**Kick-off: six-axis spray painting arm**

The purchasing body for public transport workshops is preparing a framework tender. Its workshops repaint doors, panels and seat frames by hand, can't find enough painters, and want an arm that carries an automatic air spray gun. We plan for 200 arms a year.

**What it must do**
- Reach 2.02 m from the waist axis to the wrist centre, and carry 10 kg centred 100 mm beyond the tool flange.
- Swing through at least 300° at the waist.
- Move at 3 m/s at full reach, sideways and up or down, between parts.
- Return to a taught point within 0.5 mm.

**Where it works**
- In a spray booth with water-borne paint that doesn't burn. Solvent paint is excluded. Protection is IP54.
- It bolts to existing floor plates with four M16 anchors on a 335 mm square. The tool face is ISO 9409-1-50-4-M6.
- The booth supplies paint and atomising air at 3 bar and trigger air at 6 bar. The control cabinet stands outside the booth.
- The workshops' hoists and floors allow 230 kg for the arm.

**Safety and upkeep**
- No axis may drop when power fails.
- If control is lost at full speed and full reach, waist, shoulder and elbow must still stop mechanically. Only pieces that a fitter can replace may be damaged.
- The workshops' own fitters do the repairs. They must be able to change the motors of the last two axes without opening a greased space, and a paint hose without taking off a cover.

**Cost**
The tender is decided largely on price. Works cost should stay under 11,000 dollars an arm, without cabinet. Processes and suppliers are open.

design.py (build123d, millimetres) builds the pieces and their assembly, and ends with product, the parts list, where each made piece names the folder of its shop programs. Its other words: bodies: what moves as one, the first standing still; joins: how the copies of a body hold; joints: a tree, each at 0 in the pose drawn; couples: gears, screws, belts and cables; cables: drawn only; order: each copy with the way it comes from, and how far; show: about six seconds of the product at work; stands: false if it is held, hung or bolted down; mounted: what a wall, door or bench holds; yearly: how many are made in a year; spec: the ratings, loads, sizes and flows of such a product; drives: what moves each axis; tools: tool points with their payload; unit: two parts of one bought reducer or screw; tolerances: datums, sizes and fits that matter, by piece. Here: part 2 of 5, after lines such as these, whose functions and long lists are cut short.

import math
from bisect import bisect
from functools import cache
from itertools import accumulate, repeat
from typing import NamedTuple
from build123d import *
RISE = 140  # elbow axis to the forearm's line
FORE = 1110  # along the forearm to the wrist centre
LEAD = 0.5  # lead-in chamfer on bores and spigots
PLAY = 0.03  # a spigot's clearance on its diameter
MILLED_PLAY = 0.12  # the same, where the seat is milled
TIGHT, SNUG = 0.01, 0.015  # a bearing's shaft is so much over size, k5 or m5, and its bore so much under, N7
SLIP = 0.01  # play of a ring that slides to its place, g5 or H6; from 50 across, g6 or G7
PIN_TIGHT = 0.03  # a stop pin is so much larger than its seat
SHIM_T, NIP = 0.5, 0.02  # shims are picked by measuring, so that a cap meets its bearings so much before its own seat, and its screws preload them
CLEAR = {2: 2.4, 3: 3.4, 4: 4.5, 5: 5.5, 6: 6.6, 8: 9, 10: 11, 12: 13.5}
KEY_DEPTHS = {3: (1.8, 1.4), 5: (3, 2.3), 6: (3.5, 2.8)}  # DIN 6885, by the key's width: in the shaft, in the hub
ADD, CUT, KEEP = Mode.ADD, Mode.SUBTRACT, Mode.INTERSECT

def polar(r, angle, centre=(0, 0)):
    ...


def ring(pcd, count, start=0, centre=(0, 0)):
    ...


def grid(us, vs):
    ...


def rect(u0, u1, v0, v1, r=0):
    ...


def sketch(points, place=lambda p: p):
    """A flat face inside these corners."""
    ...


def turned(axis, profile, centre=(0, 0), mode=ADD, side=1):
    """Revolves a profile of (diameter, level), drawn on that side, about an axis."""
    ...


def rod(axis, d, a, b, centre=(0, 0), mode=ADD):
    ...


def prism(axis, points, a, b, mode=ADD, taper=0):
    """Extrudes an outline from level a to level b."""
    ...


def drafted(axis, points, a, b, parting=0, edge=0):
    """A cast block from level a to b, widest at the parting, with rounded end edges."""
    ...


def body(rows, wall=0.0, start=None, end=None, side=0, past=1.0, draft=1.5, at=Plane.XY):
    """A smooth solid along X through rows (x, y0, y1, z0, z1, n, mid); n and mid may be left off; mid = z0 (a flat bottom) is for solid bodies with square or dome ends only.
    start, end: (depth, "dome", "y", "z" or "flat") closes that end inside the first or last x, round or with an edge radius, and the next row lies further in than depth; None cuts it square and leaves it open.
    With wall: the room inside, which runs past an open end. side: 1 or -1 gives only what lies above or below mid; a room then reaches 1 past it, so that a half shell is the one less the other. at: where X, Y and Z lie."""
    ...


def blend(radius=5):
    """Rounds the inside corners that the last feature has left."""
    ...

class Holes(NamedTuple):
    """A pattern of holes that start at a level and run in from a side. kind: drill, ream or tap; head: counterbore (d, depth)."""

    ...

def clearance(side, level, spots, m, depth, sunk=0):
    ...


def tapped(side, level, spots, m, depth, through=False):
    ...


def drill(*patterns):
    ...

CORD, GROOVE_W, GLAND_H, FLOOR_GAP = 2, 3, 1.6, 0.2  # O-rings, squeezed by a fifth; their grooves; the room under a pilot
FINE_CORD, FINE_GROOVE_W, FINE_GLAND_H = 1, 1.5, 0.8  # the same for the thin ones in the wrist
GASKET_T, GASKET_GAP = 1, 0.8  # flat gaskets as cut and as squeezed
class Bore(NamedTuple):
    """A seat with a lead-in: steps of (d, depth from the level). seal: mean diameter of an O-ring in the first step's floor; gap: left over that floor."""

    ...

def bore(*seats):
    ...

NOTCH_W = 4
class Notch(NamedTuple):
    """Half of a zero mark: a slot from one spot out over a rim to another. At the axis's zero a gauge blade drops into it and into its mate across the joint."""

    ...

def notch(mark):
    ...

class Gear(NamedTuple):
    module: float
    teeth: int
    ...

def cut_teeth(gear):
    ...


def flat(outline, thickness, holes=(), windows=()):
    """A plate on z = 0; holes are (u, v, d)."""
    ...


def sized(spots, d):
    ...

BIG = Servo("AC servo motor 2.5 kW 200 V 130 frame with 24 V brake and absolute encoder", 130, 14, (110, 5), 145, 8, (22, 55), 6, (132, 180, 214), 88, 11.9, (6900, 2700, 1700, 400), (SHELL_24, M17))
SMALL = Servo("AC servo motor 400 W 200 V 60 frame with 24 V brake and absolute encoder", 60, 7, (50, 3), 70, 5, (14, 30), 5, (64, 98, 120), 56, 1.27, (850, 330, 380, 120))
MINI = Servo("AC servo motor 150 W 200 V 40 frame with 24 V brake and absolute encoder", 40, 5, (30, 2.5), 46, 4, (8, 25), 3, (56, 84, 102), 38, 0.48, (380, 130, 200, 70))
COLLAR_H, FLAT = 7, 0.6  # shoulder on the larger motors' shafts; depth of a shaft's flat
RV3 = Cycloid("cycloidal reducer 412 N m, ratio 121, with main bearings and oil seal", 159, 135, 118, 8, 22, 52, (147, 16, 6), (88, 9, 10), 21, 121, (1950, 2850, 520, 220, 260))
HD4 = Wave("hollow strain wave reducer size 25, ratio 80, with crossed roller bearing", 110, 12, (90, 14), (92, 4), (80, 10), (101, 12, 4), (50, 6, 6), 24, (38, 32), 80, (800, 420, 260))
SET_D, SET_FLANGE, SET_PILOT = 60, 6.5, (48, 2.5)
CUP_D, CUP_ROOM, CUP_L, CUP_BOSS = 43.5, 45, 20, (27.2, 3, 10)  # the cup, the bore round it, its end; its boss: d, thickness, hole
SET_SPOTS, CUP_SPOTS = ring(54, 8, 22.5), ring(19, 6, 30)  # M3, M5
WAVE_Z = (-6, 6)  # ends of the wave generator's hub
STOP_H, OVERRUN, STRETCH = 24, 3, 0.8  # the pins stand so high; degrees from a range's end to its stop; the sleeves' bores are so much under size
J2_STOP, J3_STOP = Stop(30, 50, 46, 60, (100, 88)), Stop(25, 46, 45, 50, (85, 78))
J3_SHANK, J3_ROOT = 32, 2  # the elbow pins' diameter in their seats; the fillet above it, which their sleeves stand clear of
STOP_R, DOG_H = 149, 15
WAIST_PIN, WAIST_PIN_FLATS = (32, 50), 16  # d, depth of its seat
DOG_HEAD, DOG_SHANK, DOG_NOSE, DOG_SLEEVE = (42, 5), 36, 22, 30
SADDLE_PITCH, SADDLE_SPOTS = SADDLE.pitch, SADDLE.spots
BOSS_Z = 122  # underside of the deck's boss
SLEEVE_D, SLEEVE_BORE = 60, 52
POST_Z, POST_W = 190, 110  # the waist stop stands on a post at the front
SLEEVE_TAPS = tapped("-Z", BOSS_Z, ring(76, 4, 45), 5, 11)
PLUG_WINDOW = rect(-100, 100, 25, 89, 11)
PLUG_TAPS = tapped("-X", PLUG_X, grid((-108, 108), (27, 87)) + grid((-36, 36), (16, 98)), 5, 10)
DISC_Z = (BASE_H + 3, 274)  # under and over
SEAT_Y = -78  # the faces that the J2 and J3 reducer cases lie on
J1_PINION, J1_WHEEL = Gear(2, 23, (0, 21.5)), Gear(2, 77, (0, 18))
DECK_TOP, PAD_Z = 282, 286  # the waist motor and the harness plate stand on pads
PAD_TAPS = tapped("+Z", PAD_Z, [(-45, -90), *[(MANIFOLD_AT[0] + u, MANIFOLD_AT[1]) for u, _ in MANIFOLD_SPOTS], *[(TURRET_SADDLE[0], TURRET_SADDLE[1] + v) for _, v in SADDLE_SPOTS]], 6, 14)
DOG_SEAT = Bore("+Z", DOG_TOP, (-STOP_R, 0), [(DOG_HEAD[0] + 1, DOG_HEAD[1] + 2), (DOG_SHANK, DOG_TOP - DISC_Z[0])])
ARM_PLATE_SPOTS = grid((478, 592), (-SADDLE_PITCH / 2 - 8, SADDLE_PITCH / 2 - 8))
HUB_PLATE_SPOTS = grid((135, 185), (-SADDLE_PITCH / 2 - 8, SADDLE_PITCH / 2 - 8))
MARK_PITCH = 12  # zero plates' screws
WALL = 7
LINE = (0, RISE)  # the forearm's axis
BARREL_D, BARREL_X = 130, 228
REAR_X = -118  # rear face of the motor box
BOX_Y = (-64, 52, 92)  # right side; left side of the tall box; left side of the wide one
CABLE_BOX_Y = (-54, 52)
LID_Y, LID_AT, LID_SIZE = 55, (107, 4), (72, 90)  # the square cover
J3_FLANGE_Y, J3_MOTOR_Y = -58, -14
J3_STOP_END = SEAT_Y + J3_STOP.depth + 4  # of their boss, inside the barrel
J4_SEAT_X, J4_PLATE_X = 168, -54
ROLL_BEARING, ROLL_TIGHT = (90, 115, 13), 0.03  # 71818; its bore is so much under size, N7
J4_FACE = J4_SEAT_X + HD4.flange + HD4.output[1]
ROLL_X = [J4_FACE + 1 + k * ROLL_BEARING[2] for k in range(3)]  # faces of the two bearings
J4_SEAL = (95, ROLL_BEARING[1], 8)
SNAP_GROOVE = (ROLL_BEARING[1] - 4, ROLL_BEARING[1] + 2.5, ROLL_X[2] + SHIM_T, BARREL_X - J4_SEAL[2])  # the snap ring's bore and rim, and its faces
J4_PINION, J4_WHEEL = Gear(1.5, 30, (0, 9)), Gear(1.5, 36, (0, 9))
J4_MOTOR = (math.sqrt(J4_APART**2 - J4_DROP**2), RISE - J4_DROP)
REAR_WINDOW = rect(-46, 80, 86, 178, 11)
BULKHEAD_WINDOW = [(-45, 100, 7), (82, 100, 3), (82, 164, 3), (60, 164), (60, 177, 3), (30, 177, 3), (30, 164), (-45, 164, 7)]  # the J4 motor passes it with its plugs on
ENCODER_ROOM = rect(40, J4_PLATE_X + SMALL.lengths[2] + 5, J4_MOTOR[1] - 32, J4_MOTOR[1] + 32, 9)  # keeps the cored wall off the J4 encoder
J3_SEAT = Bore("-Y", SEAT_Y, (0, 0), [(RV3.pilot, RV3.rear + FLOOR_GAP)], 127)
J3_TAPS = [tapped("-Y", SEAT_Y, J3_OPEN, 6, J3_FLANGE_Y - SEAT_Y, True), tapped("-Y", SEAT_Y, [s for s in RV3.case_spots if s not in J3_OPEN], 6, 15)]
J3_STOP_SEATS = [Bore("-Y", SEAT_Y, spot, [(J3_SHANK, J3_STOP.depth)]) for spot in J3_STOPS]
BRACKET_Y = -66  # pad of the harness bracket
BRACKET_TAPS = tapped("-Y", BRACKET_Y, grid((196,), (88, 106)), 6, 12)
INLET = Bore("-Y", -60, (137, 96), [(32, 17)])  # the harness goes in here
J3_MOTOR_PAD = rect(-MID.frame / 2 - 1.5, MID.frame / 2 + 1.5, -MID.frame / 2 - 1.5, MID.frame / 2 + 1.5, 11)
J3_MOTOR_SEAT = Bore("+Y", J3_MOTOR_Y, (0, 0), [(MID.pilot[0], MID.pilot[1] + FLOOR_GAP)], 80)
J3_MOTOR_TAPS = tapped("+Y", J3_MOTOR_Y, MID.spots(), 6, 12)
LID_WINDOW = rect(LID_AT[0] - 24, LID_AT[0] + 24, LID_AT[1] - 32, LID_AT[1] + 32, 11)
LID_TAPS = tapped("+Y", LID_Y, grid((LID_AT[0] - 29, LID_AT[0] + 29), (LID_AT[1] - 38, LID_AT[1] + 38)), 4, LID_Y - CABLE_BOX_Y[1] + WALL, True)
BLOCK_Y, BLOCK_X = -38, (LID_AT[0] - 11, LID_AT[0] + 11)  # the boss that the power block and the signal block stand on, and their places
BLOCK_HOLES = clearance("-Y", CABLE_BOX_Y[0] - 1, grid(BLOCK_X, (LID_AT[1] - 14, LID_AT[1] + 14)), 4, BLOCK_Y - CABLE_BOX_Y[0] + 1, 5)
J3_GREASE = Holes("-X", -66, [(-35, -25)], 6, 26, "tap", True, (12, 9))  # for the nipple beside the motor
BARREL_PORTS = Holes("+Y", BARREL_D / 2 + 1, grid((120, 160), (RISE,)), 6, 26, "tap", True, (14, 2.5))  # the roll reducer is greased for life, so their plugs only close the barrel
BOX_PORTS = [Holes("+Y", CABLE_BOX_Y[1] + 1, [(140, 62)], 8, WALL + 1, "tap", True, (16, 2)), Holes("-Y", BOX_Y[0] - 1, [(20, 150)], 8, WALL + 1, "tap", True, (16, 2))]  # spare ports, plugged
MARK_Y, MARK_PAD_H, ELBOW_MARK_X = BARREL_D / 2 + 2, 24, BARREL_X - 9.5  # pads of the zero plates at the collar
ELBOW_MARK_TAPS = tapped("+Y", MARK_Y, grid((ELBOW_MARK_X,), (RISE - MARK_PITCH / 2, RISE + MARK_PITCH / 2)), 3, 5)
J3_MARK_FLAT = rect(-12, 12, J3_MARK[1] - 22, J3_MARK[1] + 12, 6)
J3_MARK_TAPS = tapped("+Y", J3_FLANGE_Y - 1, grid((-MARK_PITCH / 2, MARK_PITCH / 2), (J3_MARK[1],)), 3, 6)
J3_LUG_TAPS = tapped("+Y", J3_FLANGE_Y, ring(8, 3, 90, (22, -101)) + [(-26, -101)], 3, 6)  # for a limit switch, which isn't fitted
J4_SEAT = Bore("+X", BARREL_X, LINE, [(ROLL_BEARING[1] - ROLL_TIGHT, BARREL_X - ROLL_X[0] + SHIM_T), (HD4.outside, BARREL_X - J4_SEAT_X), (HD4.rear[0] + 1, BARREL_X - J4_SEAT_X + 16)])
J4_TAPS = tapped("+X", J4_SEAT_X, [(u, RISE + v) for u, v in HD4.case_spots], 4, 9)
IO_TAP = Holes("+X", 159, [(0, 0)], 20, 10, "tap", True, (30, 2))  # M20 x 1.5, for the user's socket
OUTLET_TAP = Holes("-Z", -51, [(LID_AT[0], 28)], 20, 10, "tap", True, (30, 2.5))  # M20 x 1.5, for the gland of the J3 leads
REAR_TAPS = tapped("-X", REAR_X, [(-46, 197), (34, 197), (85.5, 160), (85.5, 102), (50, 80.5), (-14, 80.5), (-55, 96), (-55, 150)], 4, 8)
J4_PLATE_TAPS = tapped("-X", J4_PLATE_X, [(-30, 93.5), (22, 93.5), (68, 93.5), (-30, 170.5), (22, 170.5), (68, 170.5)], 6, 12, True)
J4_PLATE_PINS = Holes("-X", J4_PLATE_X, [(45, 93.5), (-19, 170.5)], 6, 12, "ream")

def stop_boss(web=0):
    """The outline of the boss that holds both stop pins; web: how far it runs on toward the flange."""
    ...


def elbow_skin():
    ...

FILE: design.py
@cache
def elbow_rooms():
    """Motor box, barrel and cable box are one hollow."""
    with BuildPart() as main:
        add(drafted("Y", [(REAR_X + 14, 81, 6), (33, 81, 8), (33, 170, 8), (8, 204, 9), (REAR_X + 14, 204, 6)], BOX_Y[0] + WALL, BOX_Y[1] - WALL, edge=5))
        add(drafted("Y", rect(REAR_X + 14, 69, 80, 182, 16), 0, BOX_Y[2] - WALL, edge=7))
        add(drafted("Y", ENCODER_ROOM, 0, BOX_Y[2] - WALL - 3, edge=7))
        prism("X", rect(-70, 100, 70, 215), J4_PLATE_X - 2.5, J4_PLATE_X + 12, CUT)
        prism("X", BULKHEAD_WINDOW, J4_PLATE_X - 3, J4_PLATE_X + 13)
        prism("X", rect(-43, 77, 89, 175, 9), REAR_X - 12, REAR_X + 20)
        inner = BARREL_D - 2 * WALL
        turned("X", [(0, 10), (inner, 10), (inner, J4_SEAT_X - 16, 4), (85, J4_SEAT_X - 16), (85, J4_SEAT_X + 2.5), (104, J4_SEAT_X + 2.5), (104, BARREL_X + 12), (0, BARREL_X + 12)], LINE)
        add(drafted("Y", rect(70, 151, -43, 120, 10), CABLE_BOX_Y[0] + WALL, CABLE_BOX_Y[1] - WALL, edge=4))
        prism("Y", rect(BLOCK_X[0] - 7, BLOCK_X[1] + 7, LID_AT[1] - 22, LID_AT[1] + 22, 7), -50, BLOCK_Y, CUT)
        add(drafted("Y", stop_boss(), SEAT_Y, J3_STOP_END, SEAT_Y, 4), mode=CUT)
    with BuildPart() as grease:
        turned("Y", [(0, SEAT_Y - 9), (RV3.pilot - 6, SEAT_Y - 9), (RV3.pilot - 6, SEAT_Y + 5.5), (116, SEAT_Y + 5.5), (100, SEAT_Y + 24, 6), (100, J3_MOTOR_Y - 13, 5), (50, J3_MOTOR_Y - 13), (50, J3_MOTOR_Y + 9), (0, J3_MOTOR_Y + 9)])
    return main.part, grease.part


def make_elbow_housing():
    with BuildPart() as elbow:
        add(elbow_skin())
        add(list(elbow_rooms()), mode=CUT)
        prism("X", rect(-80, 100, 60, 220), REAR_X - 5, REAR_X, CUT)
        prism("X", REAR_WINDOW, REAR_X, J4_PLATE_X, CUT)
        prism("Y", J3_MOTOR_PAD, J3_MOTOR_Y, J3_MOTOR_Y + 3, CUT)
        prism("Y", LID_WINDOW, CABLE_BOX_Y[1] - WALL - 1, LID_Y, CUT)
        prism("Y", J3_MARK_FLAT, J3_MARK_TAPS.level, J3_FLANGE_Y + 2, CUT)
        bore(J3_SEAT, INLET, J3_MOTOR_SEAT, J4_SEAT, *J3_STOP_SEATS)
        turned("X", rect(*SNAP_GROOVE), LINE, CUT)
        drill(*J3_TAPS, BRACKET_TAPS, J3_MOTOR_TAPS, LID_TAPS, BLOCK_HOLES, J3_GREASE, BARREL_PORTS, *BOX_PORTS, ELBOW_MARK_TAPS, J3_MARK_TAPS, J3_LUG_TAPS, J4_TAPS, IO_TAP, OUTLET_TAP, REAR_TAPS, J4_PLATE_TAPS, J4_PLATE_PINS)
    return elbow.part


# ---------------------------------------------------------------- forearm
COLLAR_X = (BARREL_X + 1, 239, 253)  # the output flange's ring, then the forearm's flange
CONE_X, TUBE_D = 336, (73, 68)
CUFF_D, CUFF_X = 90, (790, 800)  # flange toward the fork
FLUTES = 12
COLLAR_PCD, CUFF_PCD = 112, 79
COLLAR_SPOTS, CUFF_SPOTS = ring(COLLAR_PCD, FLUTES, 15), ring(CUFF_PCD, FLUTES, 15)
COLLAR_FLUTE = (18, 41, CONE_X - 6)  # width, floor from the axis, run-out
CUFF_FLUTE = (12, 35.3, CUFF_X[0] - 32)  # a long key reaches its screw along the tube
COLLAR_SEAT = Bore("-X", COLLAR_X[1], (0, 0), [(70, 6)])
CUFF_SEAT = Bore("+X", CUFF_X[1], (0, 0), [(62, 8)])
COLLAR_HOLES = clearance("-X", COLLAR_X[1], COLLAR_SPOTS, 5, COLLAR_X[2] - COLLAR_X[1])
CUFF_HOLES = clearance("+X", CUFF_X[1], CUFF_SPOTS, 4, CUFF_X[1] - CUFF_X[0])
CUFF_PIN = Holes("+X", CUFF_X[1], [(CUFF_PCD / 2, 0)], 4, 6, "ream", False)  # clocks the fork
TUBE_MARK_X = COLLAR_X[1] + 10
TUBE_MARK_TAPS = tapped("+Y", MARK_Y, grid((TUBE_MARK_X,), (-MARK_PITCH / 2, MARK_PITCH / 2)), 3, 5)


def flute(size, seat):
    """The outline of a screw's pocket, in (x, across), from its seat to its run-out."""
    return rect(*sorted((seat, size[2])), -size[0] / 2, size[0] / 2, 3.2)


@cache
def forearm_skin():
    _, root, shoulder = COLLAR_X
    with BuildPart() as skin:
        turned("X", [(0, root), (BARREL_D, root), (BARREL_D, shoulder + 2, 3), (BARREL_D - 8, shoulder + 6), (TUBE_D[0], CONE_X, 90), (TUBE_D[1], 590), (TUBE_D[1], CUFF_X[0] - 28, 30), (CUFF_D, CUFF_X[0] - 2, 6), (CUFF_D, CUFF_X[1]), (0, CUFF_X[1])])
        with BuildPart():  # the zero plate's pad
            add(drafted("Z", rect(root - 2, shoulder, MARK_Y - 8, MARK_Y + 2), -MARK_PAD_H / 2, MARK_PAD_H / 2))
            prism("Z", rect(root, shoulder, 0, MARK_Y), -MARK_PAD_H, MARK_PAD_H, KEEP)
    return skin.part


@cache
def forearm_room():
    with BuildPart() as room:
        turned("X", [(0, COLLAR_X[1] - 12), (64, COLLAR_X[1] - 12), (64, CONE_X - 30), (TUBE_D[0] - 11, CONE_X), (TUBE_D[1] - 11, 590), (TUBE_D[1] - 11, CUFF_X[1] + 12), (0, CUFF_X[1] + 12)])
    return room.part


def make_forearm():
    with BuildPart() as forearm:
        add(forearm_skin())
        add(forearm_room(), mode=CUT)
        for size, seat in ((COLLAR_FLUTE, COLLAR_X[2]), (CUFF_FLUTE, CUFF_X[0])):
            pocket = Solid.extrude(Pos(0, 0, size[1]) * sketch(flute(size, seat)), (0, 0, 30))
            add([Rot(15 + 360 * k / FLUTES, 0, 0) * pocket for k in range(FLUTES)], mode=CUT)
        bore(COLLAR_SEAT, CUFF_SEAT)
        drill(COLLAR_HOLES, CUFF_HOLES, CUFF_PIN, TUBE_MARK_TAPS)
    return forearm.part


# ---------------------------------------------------------------- wrist fork, its covers, and the wrist body
NECK_X = CUFF_X[1] - FORE
FORK_Y, EAR_Y, CROTCH_X, EAR_R = 52, 41, -72, 37  # cover joint, inside of the ears, root of the gap
FORK_ROWS = [(NECK_X + 8, -34, 34, -34, 34, 2, 0), (-280, -34, 34, -34, 34, 2, 0), (-254, -45, 45, -35, 35, 2.8, 0), (-226, -64, 64, -36, 36, 4.5, 0), (-190, -75, 75, -37, 37, 6, 0), (-80, -75, 75, -37, 37, 6, 0), (EAR_R, -75, 75, -EAR_R, EAR_R, 6, 0)]
FORK_ROOM = [(NECK_X - 16, -25, 25, -25, 25, 2, 0), (-280, -26, 26, -26, 26, 2, 0), (-254, -36, 36, -29, 29, 2.8, 0), (-226, -43, 43, -31, 31, 4.5, 0), (-190, -44, 44, -32, 32, 7, 0), (CROTCH_X - 6, -44, 44, -32, 32, 7, 0)]
BELT_PITCH, BELT_W, PULLEY_TEETH, BELT_LENGTHS = 5, 9, (16, 24), (450, 320)  # HTD 5M


def belt_span(length):
    small, large = (n * BELT_PITCH / math.pi for n in PULLEY_TEETH)
    free = length - math.pi * (small + large) / 2
    return (free + math.sqrt(free**2 - 2 * (large - small) ** 2)) / 4


J5_MOTOR_X, J6_MOTOR_X = (-belt_span(n) for n in BELT_LENGTHS)
MOTOR_WINDOWS = [rect(x - 33, x + 23.5, -22, 22, 3.2) for x in (J5_MOTOR_X, J6_MOTOR_X)]  # the motors pass them with their plugs on
SLIDE_SPOTS = grid((-12, 12), (-26.5, 26.5))
COVER_X, COVER_R, COVER_H, COVER_WALL = (-228, 36), 36, 30, 3.5
COVER_SPOTS = grid((-48, -142), (-28.5, 28.5)) + grid((-214,), (-18, 18))
J5_FLANGE, J5_SPIGOT = (66, 5), 52  # of the sleeve that holds the J5 gear set
J5_SEAT = Bore("+Y", FORK_Y, (0, 0), [(J5_FLANGE[0] + 0.5, J5_FLANGE[1]), (J5_SPIGOT, FORK_Y - EAR_Y)])
J5_TAPS = tapped("+Y", J5_SEAT.at(J5_FLANGE[1]), ring(58, 8), 3, FORK_Y - J5_FLANGE[1] - EAR_Y, True)
HUB_BEARING, EAR_BEARING = (50, 65, 7), (25, 47, 12)  # 6810 on the left and 6005 on the right
J5_SEAL = (J5_SPIGOT, HUB_BEARING[1], 4)  # outside the 6810, it closes the J5 set's grease room
EAR_SEAT = Bore("-Y", -FORK_Y, (0, 0), [(EAR_BEARING[1] - SNUG, FORK_Y - EAR_Y)])
EAR_TAPS = tapped("-Y", -FORK_Y, ring(55, 4, 45), 3, 7)
FORK_NOTCH = Notch("+Z", EAR_R + 1, (0, -EAR_Y - 4), (0, 4 - EAR_Y), 4)  # J5's zero
FORK_SIDES = {"+Y": (FORK_Y, J5_MOTOR_X), "-Y": (-FORK_Y, J6_MOTOR_X)}
COVER_TAPS = {side: tapped(side, y, COVER_SPOTS, 4, 7.5) for side, (y, _) in FORK_SIDES.items()}
SLIDE_TAPS = {side: tapped(side, y, [(x + u, v) for u, v in SLIDE_SPOTS], 4, 8.5) for side, (y, x) in FORK_SIDES.items()}
NECK_TAPS = tapped("-X", NECK_X, CUFF_SPOTS, 4, 7.5)
SPIGOT = (CUFF_SEAT.steps[0][0] - MILLED_PLAY, 4)
NECK_PIN = CUFF_PIN._replace(side="-X", level=NECK_X, depth=5)
NECK_SEAT = Bore("-X", NECK_X - SPIGOT[1], (0, 0), [(54, 8)])  # for the grommet that grips the wrist leads


@cache
def fork_skin():
    """Before the sides and the gap are machined."""
    with BuildPart() as skin:
        add(body(FORK_ROWS, end=(EAR_R, "y")))
        turned("X", [(0, NECK_X), (CUFF_D, NECK_X), (CUFF_D, NECK_X + 14, 3), (62, NECK_X + 22), (0, NECK_X + 22)])
        blend()
    return skin.part


@cache
def fork_room():
    with BuildPart() as room:
        add(body(FORK_ROOM, end=(5, "flat")))
        for y in (-1, 1):
            for z in (-1, 1):  # ledges for the screws of covers and slides
                prism("X", rect(*sorted((y * (FORK_Y - 14), y * (FORK_Y - 2))), *sorted((z * 23, z * 36)), 2), COVER_X[0] + 4, CROTCH_X, CUT)
            prism("Y", rect(COVER_X[0] + 4, J5_MOTOR_X - 35, -36, 36, 2), y * (FORK_Y - 14), y * (FORK_Y - 2), CUT)
    return room.part


def make_wrist_fork():
    with BuildPart() as fork:
        add(fork_skin())
        prism("Z", rect(NECK_X - 10, 50, -FORK_Y, FORK_Y), -60, 60, KEEP)
        prism("Z", rect(CROTCH_X, 60, -EAR_Y, EAR_Y, 11), -60, 60, CUT)
        turned("X", [(0, NECK_X - SPIGOT[1]), (SPIGOT[0], NECK_X - SPIGOT[1], -LEAD), (SPIGOT[0], NECK_X), (0, NECK_X)])
        add(fork_room(), mode=CUT)
        for window in MOTOR_WINDOWS:
            prism("Y", window, -FORK_Y, FORK_Y, CUT)
        bore(J5_SEAT, EAR_SEAT, NECK_SEAT)
        drill(J5_TAPS, EAR_TAPS, NECK_TAPS, NECK_PIN, *COVER_TAPS.values(), *SLIDE_TAPS.values())
        notch(FORK_NOTCH)
    return fork.part


COVER_OUTLINE = rect(*COVER_X, -COVER_R, COVER_R, COVER_R - 0.5)
COVER_INSIDE = rect(COVER_X[0] + COVER_WALL, COVER_X[1] - COVER_WALL, COVER_WALL - COVER_R, COVER_R - COVER_WALL, COVER_R - COVER_WALL - 0.5)
COVER_HOLES = clearance("+Z", COVER_H + 1, COVER_SPOTS, 4, COVER_H + 1, 13)


def cover_skin():
    return drafted("Z", COVER_OUTLINE, 0, COVER_H, edge=9)


def cover_room():
    with BuildPart() as room:
        add(drafted("Z", COVER_INSIDE, 0, COVER_H - COVER_WALL, edge=5.5))
        for spot in COVER_SPOTS:
            turned("Z", [(0, 0), (12, 0), (13, COVER_H), (0, COVER_H)], spot, CUT)
    return room.part


def make_belt_cover():
    with BuildPart() as cover:
        add(cover_skin())
        add(cover_room(), mode=CUT)
        drill(COVER_HOLES)
    return cover.part


BODY_D, BODY_X, BODY_Y, BODY_HUB = 70, 42.5, EAR_Y - 1, 73  # wrist body: barrel, its end, the hub's faces and diameter
J5_FACE = FORK_Y - CUP_L
WEB_Y, TRUNNION_Y, J6_SEAT_X = 16, -27, 34.5
PILOT_BEARING, J6_BEARING = (5, 11, 5), (8, 24, 8)  # 685 at the tips of both input shafts, 628 behind the mitre gear
HUB_BEARING_Y = BODY_Y - J5_SEAL[2] - HUB_BEARING[2]
HUB_SEAT = Bore("+Y", BODY_Y, (0, 0), [(HUB_BEARING[1] - SNUG, BODY_Y - J5_FACE - 1), (CUP_BOSS[0], BODY_Y - J5_FACE), (PILOT_BEARING[1], BODY_Y - J5_FACE + PILOT_BEARING[2])])
HUB_BOSS, HUB_SHOULDER, HUB_FLOOR = 40, HUB_BEARING[1] - 3, HUB_BEARING_Y - 0.5  # the bearing lies in a moat round the cup's boss
HUB_RELIEF = Holes("+Y", J5_FACE - PILOT_BEARING[2], [(0, 0)], 9, 5, through=False)  # under the small bearing's inner ring
HUB_TAPS = tapped("+Y", J5_FACE, CUP_SPOTS, 5, J5_FACE - WEB_Y, True)
TRUNNION_SEAT = Bore("-Y", -BODY_Y, (0, 0), [(EAR_BEARING[1] + 2, BODY_Y + TRUNNION_Y)])
MITRE_ROOM = Bore("-Y", TRUNNION_Y, (0, 0), [(32, WEB_Y - TRUNNION_Y)])
TRUNNION_TAPS = tapped("-Y", TRUNNION_Y, ring(39.5, 4, 45), 3, 7)
J6_SEAT = Bore("+X", BODY_X, (0, 0), [(SET_D, BODY_X - J6_SEAT_X), (J6_BEARING[1], BODY_X - J6_SEAT_X + J6_BEARING[2]), (J6_BEARING[1] - 2, BODY_X - 8)], 44, 0)
J6_TAPS = tapped("+X", J6_SEAT_X, SET_SPOTS, 3, 8)
# J5's grease goes in through the tip bearing, round the cup and out of the moat. J6's goes in at the mitre gears, through the gear set and out of the nose.
GREASE_Y = 24
WRIST_INLETS = tapped("-X", -BODY_HUB / 2, [(GREASE_Y, 0), (0, 0)], 5, 8)  # for J5 and J6
WRIST_INLET_WAYS = Holes("-X", -BODY_HUB / 2, WRIST_INLETS.spots, 3, BODY_HUB / 2 - 3)
J5_OUTLET = tapped("-Z", -BODY_HUB / 2, [(0, GREASE_Y)], 5, 12)
J5_OUTLET_WAY = Holes("+Y", HUB_FLOOR, [(0, -HUB_BOSS / 2 - 4)], 3, HUB_FLOOR - GREASE_Y, through=False)
BODY_NOTCH = Notch("-Y", -BODY_Y, (0, FORK_NOTCH.floor + NOTCH_W / 2 - 1), (0, BODY_HUB / 2 + 4))  # J5's zero


@cache
def wrist_skin():
    with BuildPart() as skin:
        rod("Y", BODY_HUB, -BODY_Y, BODY_Y)
        turned("X", [(0, 0), (BODY_D - 10, 0), (BODY_D, 24, 20), (BODY_D, BODY_X), (0, BODY_X)])
    return skin.part


def make_wrist_body():
    with BuildPart() as wrist:
        add(wrist_skin())
        bore(HUB_SEAT, TRUNNION_SEAT, MITRE_ROOM, J6_SEAT)
        turned("Y", [(HUB_BOSS, BODY_Y), (HUB_BOSS, HUB_FLOOR), (HUB_SHOULDER, HUB_FLOOR), (HUB_SHOULDER, HUB_BEARING_Y), (HUB_BEARING[1] - SNUG, HUB_BEARING_Y), (HUB_BEARING[1] - SNUG, BODY_Y)], mode=CUT)
        drill(HUB_RELIEF, HUB_TAPS, TRUNNION_TAPS, J6_TAPS, WRIST_INLETS, WRIST_INLET_WAYS, J5_OUTLET, J5_OUTLET_WAY)
        notch(BODY_NOTCH)
    return wrist.part


PLUG_PLATE, PLUG_PLATE_T = rect(-115, 115, 9, 105, 6), 3


class Socket(NamedTuple):
    """MIL-DTL-5015 flange socket."""

    at: tuple
    flange: float
    pitch: float
    screw: int
    barrel: float
    thread: float

    def spots(self, centre=(0, 0)):
        return grid(*((c - self.pitch / 2, c + self.pitch / 2) for c in centre))


SOCKETS = [Socket((-66, 57), 69.9, 55.6, 4, 59, 63.5), Socket((0, 57), 50.8, 39.7, 3, 41, 44.5)]  # power, size 40; signals, size 28
BOARD_AT, BOARD_SIZE, BOARD_T, STANDOFF_H = (60, 68), (62, 28), 1.6, 8
BOARD_SPOTS, BOARD_CELL, BOARD_OUT = grid((-27, 27), (-10, 10)), (-15, 6), (17, 0)  # screws; sockets of the cell and the encoders
STANDOFF_SPOTS = [(BOARD_AT[0] + u, BOARD_AT[1] + v) for u, v in BOARD_SPOTS]
BATTERY_AT = (BOARD_AT[0], 41)
BATTERY_SPOTS = [(BATTERY_AT[0] + u, BATTERY_AT[1]) for u in (-31, 31)]
PLUG_PLATE_HOLES = sized(PLUG_TAPS.spots, CLEAR[5]) + [(*s.at, s.barrel + 0.5) for s in SOCKETS]
PLUG_PLATE_TAPS = [tapped("+Z", PLUG_PLATE_T, spots, m, PLUG_PLATE_T, True) for spots, m in (*[(s.spots(s.at), s.screw) for s in SOCKETS], (BATTERY_SPOTS, 3))]
STANDOFF_D = 4.2
EARTH_STUD, EARTH_STUD_AT = (6, 16), (-28.5, 80)  # bonds the plate and the sockets' shells
TOOTHED_WASHER, LUG = (6.4, 11, 0.7), (6.4, 11, 0.8)  # DIN 6798 A and the ring of a DIN 46237 lug: hole, outside, thickness
LUG_BARREL = (6.6, 9, 19)  # d, and its ends from the screw
SLEEVE_Z, SLEEVE_FLANGE = (BOSS_Z - 5, DECK_TOP - 7), 88
SLEEVE_HOLES = clearance("-Z", SLEEVE_Z[0], SLEEVE_TAPS.spots, 5, BOSS_Z - SLEEVE_Z[0])
WHEEL_Z, WHEEL_BORE, WHEEL_SPOTS = 232, 76, ring(92, 6)
WHEEL_HOLES = clearance("+Z", J1_WHEEL.span[1], WHEEL_SPOTS, 6, J1_WHEEL.span[1], 6.5)
J1_PINION_HUB = (38, BIG.shaft[1] - COLLAR_H + 0.5)


def make_connector_plate():
    return flat(PLUG_PLATE, PLUG_PLATE_T, PLUG_PLATE_HOLES + [hole for taps in PLUG_PLATE_TAPS for hole in sized(taps.spots, taps.d)] + sized(STANDOFF_SPOTS, STANDOFF_D) + sized([EARTH_STUD_AT], EARTH_STUD[0]))


def make_connector_gasket():
    return flat(PLUG_PLATE, GASKET_T, sized(PLUG_TAPS.spots, CLEAR[5]), [PLUG_WINDOW])


def make_battery_board():
    return flat(rect(-BOARD_SIZE[0] / 2, BOARD_SIZE[0] / 2, -BOARD_SIZE[1] / 2, BOARD_SIZE[1] / 2), BOARD_T, sized(BOARD_SPOTS, 3.2))


SLEEVE_OUTSIDE = [(SLEEVE_D - PLAY, SLEEVE_Z[1], -1), (SLEEVE_D - PLAY, BOSS_Z), (SLEEVE_FLANGE, BOSS_Z), (SLEEVE_FLANGE, SLEEVE_Z[0])]
SLEEVE_INSIDE = [(SLEEVE_BORE, SLEEVE_Z[0], -1.5), (SLEEVE_BORE, SLEEVE_Z[1], -1.5)]


def make_cable_sleeve():
    with BuildPart() as sleeve:
        turned("Z", SLEEVE_OUTSIDE + SLEEVE_INSIDE)
        drill(SLEEVE_HOLES)
    return sleeve.part


def keyway(servo):
    """Width, and reach from the axis, of a DIN 6885 keyway in a hub."""
    return servo.key, servo.shaft[0] / 2 + KEY_DEPTHS[servo.key][1]


def key_top(servo):
    return servo.shaft[0] / 2 - KEY_DEPTHS[servo.key][0] + servo.key


def hub_and_teeth(gear, hub, hole):
    """A gear's blank from z = 0: teeth, then a hub of (d, end)."""
    turned("Z", [(hole, 0, -LEAD), (gear.tip, 0), (gear.tip, gear.span[1]), *([(hub[0], gear.span[1]), (*hub, -LEAD)] if hub else []), (hole, hub[1] if hub else gear.span[1], -LEAD)])
    cut_teeth(gear)


def cut_keyway(servo, end, start=0):
    width, reach = keyway(servo)
    prism("Z", rect(0, reach, -width / 2, width / 2), start, end, CUT)


def make_j1_wheel():
    with BuildPart() as wheel:
        hub_and_teeth(J1_WHEEL, None, WHEEL_BORE)
        drill(WHEEL_HOLES)
    return wheel.part


def make_j1_pinion():
    with BuildPart() as pinion:
        hub_and_teeth(J1_PINION, J1_PINION_HUB, BIG.shaft[0])
        cut_keyway(BIG, J1_PINION_HUB[1])
    return pinion.part


def pin_outside(d, length):
    return [(d + PIN_TIGHT, length, -1), (d + PIN_TIGHT, 0, -1)]


def puller_tap(level):
    """A pin that was struck at speed is drawn out and changed."""
    return tapped("+Z", level, [(0, 0)], 10, 12)


def pressed_pin(d, length):
    with BuildPart() as pin:
        turned("Z", pin_outside(d, length) + [(0, 0), (0, length)])
        drill(puller_tap(length))
    return pin.part

def make_stop_pin():
    return pressed_pin(J2_STOP.pin, J2_STOP.depth + STOP_H)


def make_elbow_pin():
    seat, end = J3_STOP.depth, J3_STOP.depth + STOP_H
    with BuildPart() as pin:
        turned("Z", [(J3_STOP.pin, end, -1), (J3_STOP.pin, seat, J3_ROOT), (J3_SHANK + PIN_TIGHT, seat, -1), (J3_SHANK + PIN_TIGHT, 0, -1), (0, 0), (0, end)])
        drill(puller_tap(end))
    return pin.part


WAIST_PIN_L, FLAT_ROOT = WAIST_PIN[1] + DISC_Z[0] - 2 - POST_Z, 3


def make_waist_pin():
    """It is pressed in with its flats along the base's radius."""
    with BuildPart() as pin:
        add(pressed_pin(WAIST_PIN[0], WAIST_PIN_L))
        for side in (-1, 1):
            prism("X", rect(*sorted((side * WAIST_PIN_FLATS / 2, side * WAIST_PIN[0])), WAIST_PIN[1], WAIST_PIN_L + 10, FLAT_ROOT), -WAIST_PIN[0], WAIST_PIN[0], CUT)
    return pin.part


DOG_Z = (DISC_Z[0] - DOG_H, DISC_Z[0], DOG_SEAT.at(DOG_SEAT.steps[0][1]))  # its tip, its shoulder, and the underside of its head
DOG_END = DOG_Z[2] + DOG_HEAD[1]
DOG_OUTSIDE = [(DOG_NOSE, DOG_Z[0], -1), (DOG_NOSE, DOG_Z[1], 2), (DOG_SHANK + PIN_TIGHT, DOG_Z[1], -1), (DOG_SHANK + PIN_TIGHT, DOG_Z[2]), (DOG_HEAD[0], DOG_Z[2]), (DOG_HEAD[0], DOG_END, -1)]


def make_waist_dog():
    with BuildPart() as dog:
        turned("Z", DOG_OUTSIDE + [(0, DOG_END), (0, DOG_Z[0])])
        drill(puller_tap(DOG_END))
    return dog.part


# ---------------------------------------------------------------- harness plates, covers and zero plates
PLATE_T = 3
TURRET_PLATE = [(-64, -161, 8), (24, -161, 8), (24, -78, 8), (-64, -78, 8)]
HUB_PLATE = [(26, -56, 10), (200, -66, 8), (200, 40, 8), (110, 40, 8), (26, -18, 10)]
ARM_PLATE = [(463, -72, 5), (606, -68, 8), (612, 22, 8), (560, 60, 20), (463, 62, 5)]
BRACKET_FACE_Y, BRACKET_X, BRACKET_FOOT_X = -205, 168, 212  # inside of the face; web; end of the foot
BRACKET_T, BRACKET_R = 6, 6
BRACKET_Z = (74, 134)
BRACKET_SADDLE = (88, INLET.centre[1])
BRACKET_SADDLE_SPOTS = grid((BRACKET_SADDLE[0],), (BRACKET_SADDLE[1] - SADDLE_PITCH / 2, BRACKET_SADDLE[1] + SADDLE_PITCH / 2))
BRACKET_FACE = [(140, BRACKET_Z[1], 10), (76, 136, 12), (60, 96, 20), (76, 55, 12), (112, 55, 12), (140, BRACKET_Z[0], 10)]
REAR_COVER, COVER_T = [(-62, 76, 10), (90.5, 76, 13), (90.5, 186, 13), (50, 186, 4), (50, 208, 10), (-62, 208, 10)], 2.5
LID = rect(-LID_SIZE[0] / 2, LID_SIZE[0] / 2, -LID_SIZE[1] / 2, LID_SIZE[1] / 2, -5)
LID_HOLES = sized([(u - LID_AT[0], v - LID_AT[1]) for u, v in LID_TAPS.spots], CLEAR[4])
LID_OPENING = [(u - LID_AT[0], v - LID_AT[1], r) for u, v, r in LID_WINDOW]
MARK_PLATE, MARK_T = rect(-7, 15, -10, 10, 1), 1
MARK_HOLES = sized(grid((0,), (-MARK_PITCH / 2, MARK_PITCH / 2)), CLEAR[3])
MARK_TICK = (5, 15, 0.15, 0.3)  # from, to, width, depth


def make_turret_plate():
    return flat(TURRET_PLATE, PLATE_T, sized(PAD_TAPS.spots, CLEAR[6]))


def make_hub_plate():
    return flat(HUB_PLATE, PLATE_T, sized(HUB_PLATE_SPOTS, CLEAR[6]))


def make_arm_plate():
    return flat(ARM_PLATE, PLATE_T, sized(ARM_PLATE_SPOTS, CLEAR[6]))


def make_elbow_bracket():
    """Its face lies on z = 0; the web runs down to the foot."""
    foot, outer = BRACKET_FACE_Y - BRACKET_Y, BRACKET_R + BRACKET_T
    web = BRACKET_X + BRACKET_T
    with BuildPart() as bracket:
        prism("Y", [(150, 0), (BRACKET_X, 0, BRACKET_R), (BRACKET_X, foot, outer), (BRACKET_FOOT_X, foot), (BRACKET_FOOT_X, foot + BRACKET_T), (web, foot + BRACKET_T, BRACKET_R), (web, BRACKET_T, outer), (150, BRACKET_T)], *BRACKET_Z)
        prism("Z", [(152, BRACKET_Z[1]), *BRACKET_FACE, (152, BRACKET_Z[0])], 0, BRACKET_T)
        drill(clearance("+Z", foot + BRACKET_T, BRACKET_TAPS.spots, 6, BRACKET_T), tapped("+Z", BRACKET_T, BRACKET_SADDLE_SPOTS, 6, BRACKET_T, True))
    return bracket.part


def make_rear_cover():
    return flat(REAR_COVER, COVER_T, sized(REAR_TAPS.spots, CLEAR[4]))


def make_rear_gasket():
    return flat(REAR_COVER, GASKET_T, sized(REAR_TAPS.spots, CLEAR[4]), [REAR_WINDOW])


def make_square_cover():
    return flat(LID, COVER_T, LID_HOLES)


def make_square_gasket():
    return flat(LID, GASKET_T, LID_HOLES, [LID_OPENING])


def make_zero_plate():
    start, end, width, depth = MARK_TICK
    with BuildPart() as plate:
        add(flat(MARK_PLATE, MARK_T, MARK_HOLES))
        prism("Z", rect(start, end, -width / 2, width / 2), MARK_T - depth, MARK_T, CUT)
    return plate.part


def make_cover_gasket():
    with BuildPart() as gasket:
        with BuildSketch():
            add(sketch(COVER_OUTLINE))
            add(sketch(COVER_INSIDE), mode=CUT)
            with Locations(*COVER_SPOTS):
                Circle(6)
                Circle(CLEAR[4] / 2, mode=CUT)
        extrude(amount=GASKET_T, dir=(0, 0, 1))
    return gasket.part


LEAD_WAY = (-44, -33, 108, 160)  # a notch in the plate and the gear case, which the wrist leads pass
J4_PLATE, J4_PLATE_T = rect(LEAD_WAY[0], 78, 87, 177, 10) + [(LEAD_WAY[0], LEAD_WAY[3], 2), (LEAD_WAY[1], LEAD_WAY[3], 6), (LEAD_WAY[1], LEAD_WAY[2], 6), (LEAD_WAY[0], LEAD_WAY[2], 2)], 10
TUBE_BEARING, TUBE_SEAL = (30, 42, 7), (30, 40, 5)  # 6806; it and the lip seal close the gear case round the drive tube
J4_PLATE_SEATS = [Bore("+Z", J4_PLATE_T, LINE, [(TUBE_BEARING[1] - SNUG, TUBE_BEARING[2]), (38, J4_PLATE_T)]), Bore("+Z", J4_PLATE_T, J4_MOTOR, [(SMALL.pilot[0], SMALL.pilot[1] + FLOOR_GAP), (38, J4_PLATE_T)], 44)]
J4_PLATE_HOLES = clearance("+Z", J4_PLATE_T, J4_PLATE_TAPS.spots, 6, J4_PLATE_T)
J4_MOTOR_TAPS = tapped("+Z", J4_PLATE_T, SMALL.spots(J4_MOTOR), 5, J4_PLATE_T, True)
J4_PLATE_DOWELS = Holes("+Z", J4_PLATE_T, J4_PLATE_PINS.spots, 6, J4_PLATE_T, "ream")
J4_CASE_T, J4_CASE_ROOM = 28, 18  # the gears run in it in semi-fluid grease
J4_CASE_X = J4_PLATE_X - J4_PLATE_T - GASKET_GAP - J4_CASE_T  # its back
J4_CASE_ROOMS = [Bore("+Z", J4_CASE_T, LINE, [(J4_WHEEL.tip + 3, J4_CASE_ROOM)]), Bore("+Z", J4_CASE_T, J4_MOTOR, [(J4_PINION.tip + 3, J4_CASE_ROOM), (SMALL.shaft[0] + 4, J4_CASE_ROOM + 2.5)])]
J4_CASE_SEAT = Bore("-Z", 0, LINE, [(TUBE_SEAL[1], J4_CASE_T - J4_CASE_ROOM)])
J4_CASE_HOLES = clearance("-Z", 0, J4_PLATE_TAPS.spots, 6, J4_CASE_T)
J4_CASE_DOWELS = Holes("+Z", J4_CASE_T, J4_PLATE_PINS.spots, 6, 8, "ream", False)
J4_CASE_PORTS = tapped("-Z", 0, [(0, RISE + 25.5), (J4_MOTOR[0], J4_MOTOR[1] - 20)], 6, J4_CASE_T - J4_CASE_ROOM, True)  # grease out and in
GEAR_X, GEAR_SCREW_Z = J4_PLATE_X - J4_PLATE_T - J4_CASE_ROOM, 13  # rear face of both gears; their set screws
J4_PINION_HUB, J4_WHEEL_HUB = (30, 17), (44, 17)
J4_WHEEL_BOSS = (33, J4_PLATE_X - TUBE_BEARING[2] - GEAR_X)  # bears on the inner ring
J4_PINION_TAP = tapped("+X", J4_PINION_HUB[0] / 2, [(0, GEAR_SCREW_Z)], 4, 7, True)
J4_WHEEL_TAP = tapped("+X", J4_WHEEL_HUB[0] / 2, [(0, GEAR_SCREW_Z)], 4, 9, True)
DRIVE_D, DRIVE_TAIL, DRIVE_END = 32, -4.5, J4_SEAT_X - HD4.shaft[1] + 12 - GEAR_X  # the tube from the seal and the wheel to the reducer
DRIVE_KEY, KEY_PLAY = 5, 0.06  # the reducer's key; the slot that slides on it is so much wider, D10 to DIN 6885
DRIVE_SEAT, DRIVE_SPIGOT, DRIVE_SLOT = J4_WHEEL_BOSS[1] + TUBE_BEARING[2], DRIVE_END - 12.5, (DRIVE_KEY + KEY_PLAY, 10)
DRIVE_OUTSIDE = [(TUBE_BEARING[0] - PLAY, DRIVE_TAIL, -LEAD), (TUBE_BEARING[0] - PLAY, J4_WHEEL_BOSS[1] - 0.5), (TUBE_BEARING[0] + TIGHT, J4_WHEEL_BOSS[1]), (TUBE_BEARING[0] + TIGHT, DRIVE_SEAT), (DRIVE_D, DRIVE_SEAT), (DRIVE_D, DRIVE_SPIGOT), (TUBE_BEARING[0] - PLAY, DRIVE_SPIGOT), (TUBE_BEARING[0] - PLAY, DRIVE_END, -LEAD)]
DRIVE_FLAT = (GEAR_SCREW_Z - 3.5, GEAR_SCREW_Z + 3.5)
DRIVE_LAND = (DRIVE_TAIL, 2)  # the lip seal runs here: induction hardened to 55 HRC and plunge ground, as DIN 3760 asks
GUARD_D, GUARD_BORE, GUARD_L = DRIVE_D + 6, DRIVE_D + 2, J4_SEAT_X - HD4.shaft[1] - J4_PLATE_X - 2  # a fixed sleeve on the plate keeps the leads off the drive tube
GUARD_FLANGE, GUARD_RELIEF = (58, 5), (TUBE_BEARING[1] + 1, 1)  # d, thickness; it stands clear of the bearing
GUARD_FLATS = (18, 20)  # from the axis: toward the motor, and on the flange toward the top of the bulkhead's window
GUARD_SPOTS = [polar(25.5, angle) for angle in (150, 225, 300)]
GUARD_OUTSIDE = [(GUARD_D, GUARD_L, -LEAD), (GUARD_D, GUARD_FLANGE[1], 0.8), (*GUARD_FLANGE, -LEAD), (GUARD_FLANGE[0], 0)]
GUARD_REAR = [(GUARD_RELIEF[0], 0), GUARD_RELIEF, (GUARD_BORE, GUARD_RELIEF[1], -LEAD)]
GUARD_MOUTH = (GUARD_BORE, GUARD_L, -LEAD)
GUARD_HOLES = clearance("-Z", 0, GUARD_SPOTS, 3, GUARD_FLANGE[1])
GUARD_TAPS = tapped("+Z", J4_PLATE_T, [(u, RISE + v) for u, v in GUARD_SPOTS], 3, 6)
J4_FLOOR = J4_FACE + 36  # the flange's screws bear here, and pass through the hub into the reducer
GUIDE_D, GUIDE_WALL, GUIDE_X = 22, 1, (J4_CASE_X + 0.8, J4_FLOOR + 6)  # cable tube: it turns with the flange, and its rear end runs in the bush
GUIDE_BORE, GUIDE_WAY = GUIDE_D + 0.06, GUIDE_D - 2 * GUIDE_WALL
BUSH_Z = (-4, J4_CASE_SEAT.steps[0][1] - TUBE_SEAL[2])  # from the case's back
BUSH_OUTSIDE = [(TUBE_SEAL[1] + 0.08, BUSH_Z[1], -LEAD), (TUBE_SEAL[1] + 0.08, 0), (44, 0), (44, BUSH_Z[0])]
BUSH_INSIDE = [(GUIDE_D + 0.2, BUSH_Z[1], -LEAD), (GUIDE_D + 0.2, 0.5), (GUIDE_WAY, 0.5), (GUIDE_WAY, BUSH_Z[0], -BUSH_Z[0])]  # the leads bend over its round mouth, which stands still
J4_JOINT, J4_SPIGOT = ROLL_X[2] + SHIM_T, (32, 5)  # the flange's rear face draws a shim and both inner rings against the hub's shoulder; its spigot
J4_HUB_END = J4_JOINT - NIP
J4_HUB_OUTSIDE = [(ROLL_BEARING[0] + TIGHT, J4_HUB_END, -LEAD), (ROLL_BEARING[0] + TIGHT, ROLL_X[0]), (J4_SEAL[0], ROLL_X[0]), (J4_SEAL[0], J4_FACE - 4, -LEAD)]
J4_HUB_FRONT = [(J4_SPIGOT[0], J4_HUB_END, -LEAD), (J4_SPIGOT[0], J4_JOINT - J4_SPIGOT[1] - 0.5), (HD4.hollow, J4_JOINT - J4_SPIGOT[1] - 0.5)]
J4_HUB_REAR = [(HD4.output[0], J4_FACE - 4, -LEAD), (HD4.output[0], J4_FACE), (HD4.hollow, J4_FACE)]
J4_HUB_HOLES = clearance("+Z", J4_HUB_END, HD4.output_spots, 6, J4_HUB_END - J4_FACE)
J4_FLANGE_FRONT = [(COLLAR_SEAT.steps[0][0] - MILLED_PLAY, COLLAR_X[1] + 4, -LEAD), (COLLAR_SEAT.steps[0][0] - MILLED_PLAY, COLLAR_X[1]), (BARREL_D, COLLAR_X[1], -LEAD)]
J4_FLANGE_REAR = [(J4_SPIGOT[0] - PLAY, J4_JOINT - J4_SPIGOT[1], -LEAD), (J4_SPIGOT[0] - PLAY, J4_JOINT), (J4_SEAL[0], J4_JOINT, -LEAD), (J4_SEAL[0], COLLAR_X[0]), (BARREL_D, COLLAR_X[0], -LEAD)]
J4_FLANGE_INSIDE = [(62, COLLAR_X[1] + 4, -LEAD), (62, J4_FLOOR), (GUIDE_BORE, J4_FLOOR), (GUIDE_BORE, J4_JOINT - J4_SPIGOT[1], -LEAD)]
J4_FLANGE_HOLES = clearance("+Z", J4_FLOOR, HD4.output_spots, 6, J4_FLOOR - J4_JOINT)
J4_FLANGE_TAPS = tapped("+Z", COLLAR_X[1], COLLAR_SPOTS, 5, COLLAR_X[1] - COLLAR_X[0], True)


def make_j4_plate():
    with BuildPart() as plate:
        prism("Z", J4_PLATE, 0, J4_PLATE_T)
        bore(*J4_PLATE_SEATS)
        drill(J4_PLATE_HOLES, J4_MOTOR_TAPS, J4_PLATE_DOWELS, GUARD_TAPS)
    return plate.part


def make_j4_case():
    with BuildPart() as case:
        prism("Z", J4_PLATE, 0, J4_CASE_T)
        bore(*J4_CASE_ROOMS, J4_CASE_SEAT)
        drill(J4_CASE_HOLES, J4_CASE_DOWELS, J4_CASE_PORTS)
    return case.part


def make_j4_case_gasket():
    return flat(J4_PLATE, GASKET_T, sized(J4_PLATE_TAPS.spots + J4_PLATE_PINS.spots, CLEAR[6]) + [(*room.centre, room.steps[0][0]) for room in J4_CASE_ROOMS])


def make_j4_bush():
    with BuildPart() as bush:
        turned("Z", BUSH_OUTSIDE + BUSH_INSIDE[::-1])
    return bush.part


def make_j4_pinion():
    with BuildPart() as pinion:
        hub_and_teeth(J4_PINION, J4_PINION_HUB, SMALL.shaft[0])
        cut_keyway(SMALL, J4_PINION_HUB[1])
        drill(J4_PINION_TAP)
    return pinion.part


J4_WHEEL_OUTSIDE = [(*J4_WHEEL_BOSS,), (J4_WHEEL_BOSS[0], J4_WHEEL_HUB[1]), (*J4_WHEEL_HUB, -LEAD), (J4_WHEEL_HUB[0], J4_WHEEL.span[1]), (J4_WHEEL.tip, J4_WHEEL.span[1]), (J4_WHEEL.tip, 0)]
J4_WHEEL_BORE = TUBE_BEARING[0]


def make_j4_wheel():
    with BuildPart() as wheel:
        turned("Z", J4_WHEEL_OUTSIDE + [(J4_WHEEL_BORE, 0, -LEAD), (J4_WHEEL_BORE, J4_WHEEL_BOSS[1], -LEAD)])
        cut_teeth(J4_WHEEL)
        drill(J4_WHEEL_TAP)
    return wheel.part


def make_j4_drive_tube():
    width, length = DRIVE_SLOT
    with BuildPart() as tube:
        turned("Z", DRIVE_OUTSIDE + [(HD4.hollow, DRIVE_END), (HD4.hollow, DRIVE_TAIL)])
        prism("X", rect(-10, 10, *DRIVE_FLAT), TUBE_BEARING[0] / 2 - FLAT, DRIVE_D / 2, CUT)
        prism("X", rect(-width / 2, width / 2, DRIVE_END - length, DRIVE_END + 5, width / 2 - 0.4), 0, DRIVE_D / 2, CUT)
    return tube.part


def make_j4_guard():
    (beside, above), far = GUARD_FLATS, GUARD_FLANGE[0]
    with BuildPart() as guard:
        turned("Z", GUARD_OUTSIDE + GUARD_REAR + [GUARD_MOUTH])
        prism("Z", rect(-far, beside, -far, above), 0, GUARD_L, KEEP)
        drill(GUARD_HOLES)
    return guard.part


def make_j4_cable_tube():
    with BuildPart() as tube:
        turned("Z", [(GUIDE_D, GUIDE_X[0]), (GUIDE_D, GUIDE_X[1]), (GUIDE_WAY, GUIDE_X[1], -LEAD), (GUIDE_WAY, GUIDE_X[0], -LEAD)])
    return tube.part


def make_j4_hub():
    with BuildPart() as hub:
        turned("Z", J4_HUB_OUTSIDE + J4_HUB_REAR + J4_HUB_FRONT[::-1])
        drill(J4_HUB_HOLES)
    return hub.part


def make_j4_flange():
    with BuildPart() as flange:
        turned("Z", J4_FLANGE_REAR + J4_FLANGE_FRONT[::-1] + J4_FLANGE_INSIDE)
        drill(J4_FLANGE_HOLES, J4_FLANGE_TAPS)
    return flange.part


SLIDE, SLIDE_T, SLIDE_TRAVEL = rect(-22, 22, -31, 31, 6), 5, 2
SLIDE_SLOTS = [rect(u - SLIDE_TRAVEL - CLEAR[4] / 2, u + SLIDE_TRAVEL + CLEAR[4] / 2, v - CLEAR[4] / 2, v + CLEAR[4] / 2, CLEAR[4] / 2) for u, v in SLIDE_SPOTS]
SLIDE_SEAT = Bore("-Z", 0, (0, 0), [(MINI.pilot[0], SLIDE_T)])
SLIDE_MOTOR_TAPS = tapped("-Z", 0, MINI.spots(), 4, SLIDE_T, True)
PULLEY_Y, PULLEY_W, PULLEY_RIM, PULLEY_BORE = FORK_Y + 14, 11.5, (2.5, 1), MINI.shaft[0]  # the rim: height, thickness
PULLEY_GROOVE, PULLEY_SCREW_Z = (3, 2.1), 6  # width, depth of the HTD groove
BELT_T = 1.8
MITRE = Gear(1, 20, (7.5, 20))  # toe and back of the hub, from the apex
SMALL_BEARING, SHAFT_SEAL = (8, 16, 5), (8, 12, 3)  # 688; the lip seal between the mitre shaft's two
TRUNNION_BEARINGS, TRUNNION_END = (-3, 30), 35  # where the mitre shaft's bearings start, each side of a shoulder; the outer end
CLIP_Z = FORK_Y + TRUNNION_Y - SHIM_T  # the ear's bearing ends here, along the trunnion
BEARING_Z = CLIP_Z - EAR_BEARING[2]
TRUNNION_SPIGOT, SHAFT_SEAL_Z = (MITRE_ROOM.steps[0][0] - PLAY, -6), TRUNNION_BEARINGS[1] - 1 - SHAFT_SEAL[2]
TRUNNION_OUTSIDE = [(EAR_BEARING[0] + TIGHT, TRUNNION_END, -LEAD), (EAR_BEARING[0] + TIGHT, BEARING_Z), (29, BEARING_Z), (29, 4), (46, 4, -LEAD), (46, 0), (TRUNNION_SPIGOT[0], 0), (*TRUNNION_SPIGOT, -LEAD)]
TRUNNION_BORE, TRUNNION_RELIEF, TRUNNION_WAY = SMALL_BEARING[1] + SLIP, 13, 10  # the outer rings slide in, so that only the inner ones are pressed
TRUNNION_FRONT = [(TRUNNION_BORE, TRUNNION_END, -LEAD), (TRUNNION_BORE, TRUNNION_BEARINGS[1]), (TRUNNION_RELIEF, TRUNNION_BEARINGS[1]), (TRUNNION_RELIEF, TRUNNION_BEARINGS[1] - 1), (SHAFT_SEAL[1], TRUNNION_BEARINGS[1] - 1), (SHAFT_SEAL[1], SHAFT_SEAL_Z), (TRUNNION_WAY, SHAFT_SEAL_Z)]
TRUNNION_SHOULDER = TRUNNION_BEARINGS[0] + SMALL_BEARING[2]
TRUNNION_REAR = [(TRUNNION_BORE, TRUNNION_SPIGOT[1], -LEAD), (TRUNNION_BORE, TRUNNION_SHOULDER), (TRUNNION_RELIEF, TRUNNION_SHOULDER), (TRUNNION_RELIEF, TRUNNION_SHOULDER + 1), (TRUNNION_WAY, TRUNNION_SHOULDER + 1)]
TRUNNION_GLAND = (29, TRUNNION_SPIGOT[0], -4.5, -1.5)  # for the O-ring on its spigot
TRUNNION_GROOVE = (23.9, EAR_BEARING[0] + TIGHT, CLIP_Z, CLIP_Z + 1.3)  # DIN 471 25
TRUNNION_HOLES = clearance("+Z", 4, TRUNNION_TAPS.spots, 3, 4)
EAR_PLATE = (42, 62, 2)  # keeps the ear's bearing in, and over a shim preloads it against the hub's: hole, outside, thickness
SHAFT_END, SHAFT_SEAT, SHAFT_COLLAR = PULLEY_BORE - PLAY, SMALL_BEARING[0] + TIGHT / 2, 10.5  # the seats are k5
SHAFT_GROOVE, KEY_L = (7.6, 0.9), 10
KEY_OUTLINE, KEY_FLOOR = rect(-MINI.key / 2, MINI.key / 2, -KEY_L / 2, KEY_L / 2, MINI.key / 2), PULLEY_BORE / 2 - KEY_DEPTHS[MINI.key][0]


class Shaft(NamedTuple):
    """A shaft of the wrist: its two ends, each from the tip to the collar; where its circlip's groove starts; the middles of its keys."""

    upper: list
    lower: list
    clip: float
    keys: tuple

    @property
    def groove(self):
        return SHAFT_GROOVE[0], SHAFT_SEAT, self.clip, self.clip + SHAFT_GROOVE[1]


def gear_end(apex):
    """The collar sets the mitre gear's distance from the apex."""
    return [(SHAFT_END, apex + 8, -LEAD), (SHAFT_END, apex + MITRE.span[1]), (SHAFT_COLLAR, apex + MITRE.span[1])]


# What holds and drives a gear set is drawn in that set's frame; the J6 output is drawn from the wrist centre.
J6_PLATE = (20, SET_D - 0.5, 2)  # between the input bearing and the circular spline: hole, outside, thickness
J6_X = J6_SEAT_X + J6_PLATE[2] + SET_FLANGE  # the circular spline's seat
J6_BEARING_Z, J5_BEARING_Z = J6_SEAT_X - J6_BEARING[2] - J6_X, WAVE_Z[0] - 1 - SMALL_BEARING[2]  # where the input shafts' bearings start
J6_SPACER = (8, 12, WAVE_Z[0] - J6_BEARING_Z - J6_BEARING[2])
PULLEY_END, MITRE_KEY = PULLEY_Y + PULLEY_W, MITRE.span[1] - 6
TIP_D, TIP_SHOULDER = PILOT_BEARING[0] - SLIP, CUP_L - 0.2  # the tip slides into its bearing, and its shoulder stays clear of it
INPUT_TIP = [(TIP_D, CUP_L + PILOT_BEARING[2], -0.3), (TIP_D, TIP_SHOULDER), (6.5, TIP_SHOULDER), (6.5, WAVE_Z[1] + 2.5), (SHAFT_END, WAVE_Z[1] + 2.5, -0.3)]
MITRE_SHAFT = Shaft([(SHAFT_END, TRUNNION_Y + PULLEY_END, -LEAD), (SHAFT_END, TRUNNION_END + 3), (SHAFT_SEAT, TRUNNION_END + 2.5), (SHAFT_SEAT, TRUNNION_BEARINGS[0]), (SHAFT_COLLAR, TRUNNION_BEARINGS[0])],
                    gear_end(TRUNNION_Y), TRUNNION_END, (TRUNNION_Y + MITRE_KEY, TRUNNION_Y + PULLEY_END - PULLEY_W / 2))
J5_SHAFT = Shaft(INPUT_TIP + [(SHAFT_END, WAVE_Z[0]), (SHAFT_COLLAR, WAVE_Z[0])],
                 [(SHAFT_END, FORK_Y - PULLEY_END, -LEAD), (SHAFT_END, J5_BEARING_Z - 0.5), (SHAFT_SEAT, J5_BEARING_Z), (SHAFT_SEAT, WAVE_Z[0] - 1), (SHAFT_COLLAR, WAVE_Z[0] - 1)], WAVE_Z[1], (0, FORK_Y - PULLEY_END + PULLEY_W / 2))
J6_SHAFT = Shaft(INPUT_TIP + [(SHAFT_END, WAVE_Z[0] - 1.5), (SHAFT_SEAT, WAVE_Z[0] - 2), (SHAFT_SEAT, J6_BEARING_Z), (SHAFT_COLLAR, J6_BEARING_Z)], gear_end(-J6_X), WAVE_Z[1], (0, MITRE_KEY - J6_X))


SET_SEAL = SET_PILOT[0] - FINE_CORD  # mean diameter of the O-rings on both sides of each circular spline


def set_seat(level):
    """The pilot of a circular spline with an O-ring under it, and the start of the room for its cup."""
    floor = level + SET_PILOT[1] + FINE_GLAND_H
    return [(SET_PILOT[0], level, -LEAD), (SET_PILOT[0], floor), (CUP_ROOM, floor)]


def spline_groove(face):
    """For the O-ring in a face that looks toward +z and lies on a circular spline."""
    turned("Z", rect(SET_SEAL - FINE_GROOVE_W, SET_SEAL + FINE_GROOVE_W, face - FINE_GLAND_H, face), mode=CUT)


J5_SLEEVE_END = FORK_Y - HUB_BEARING_Y
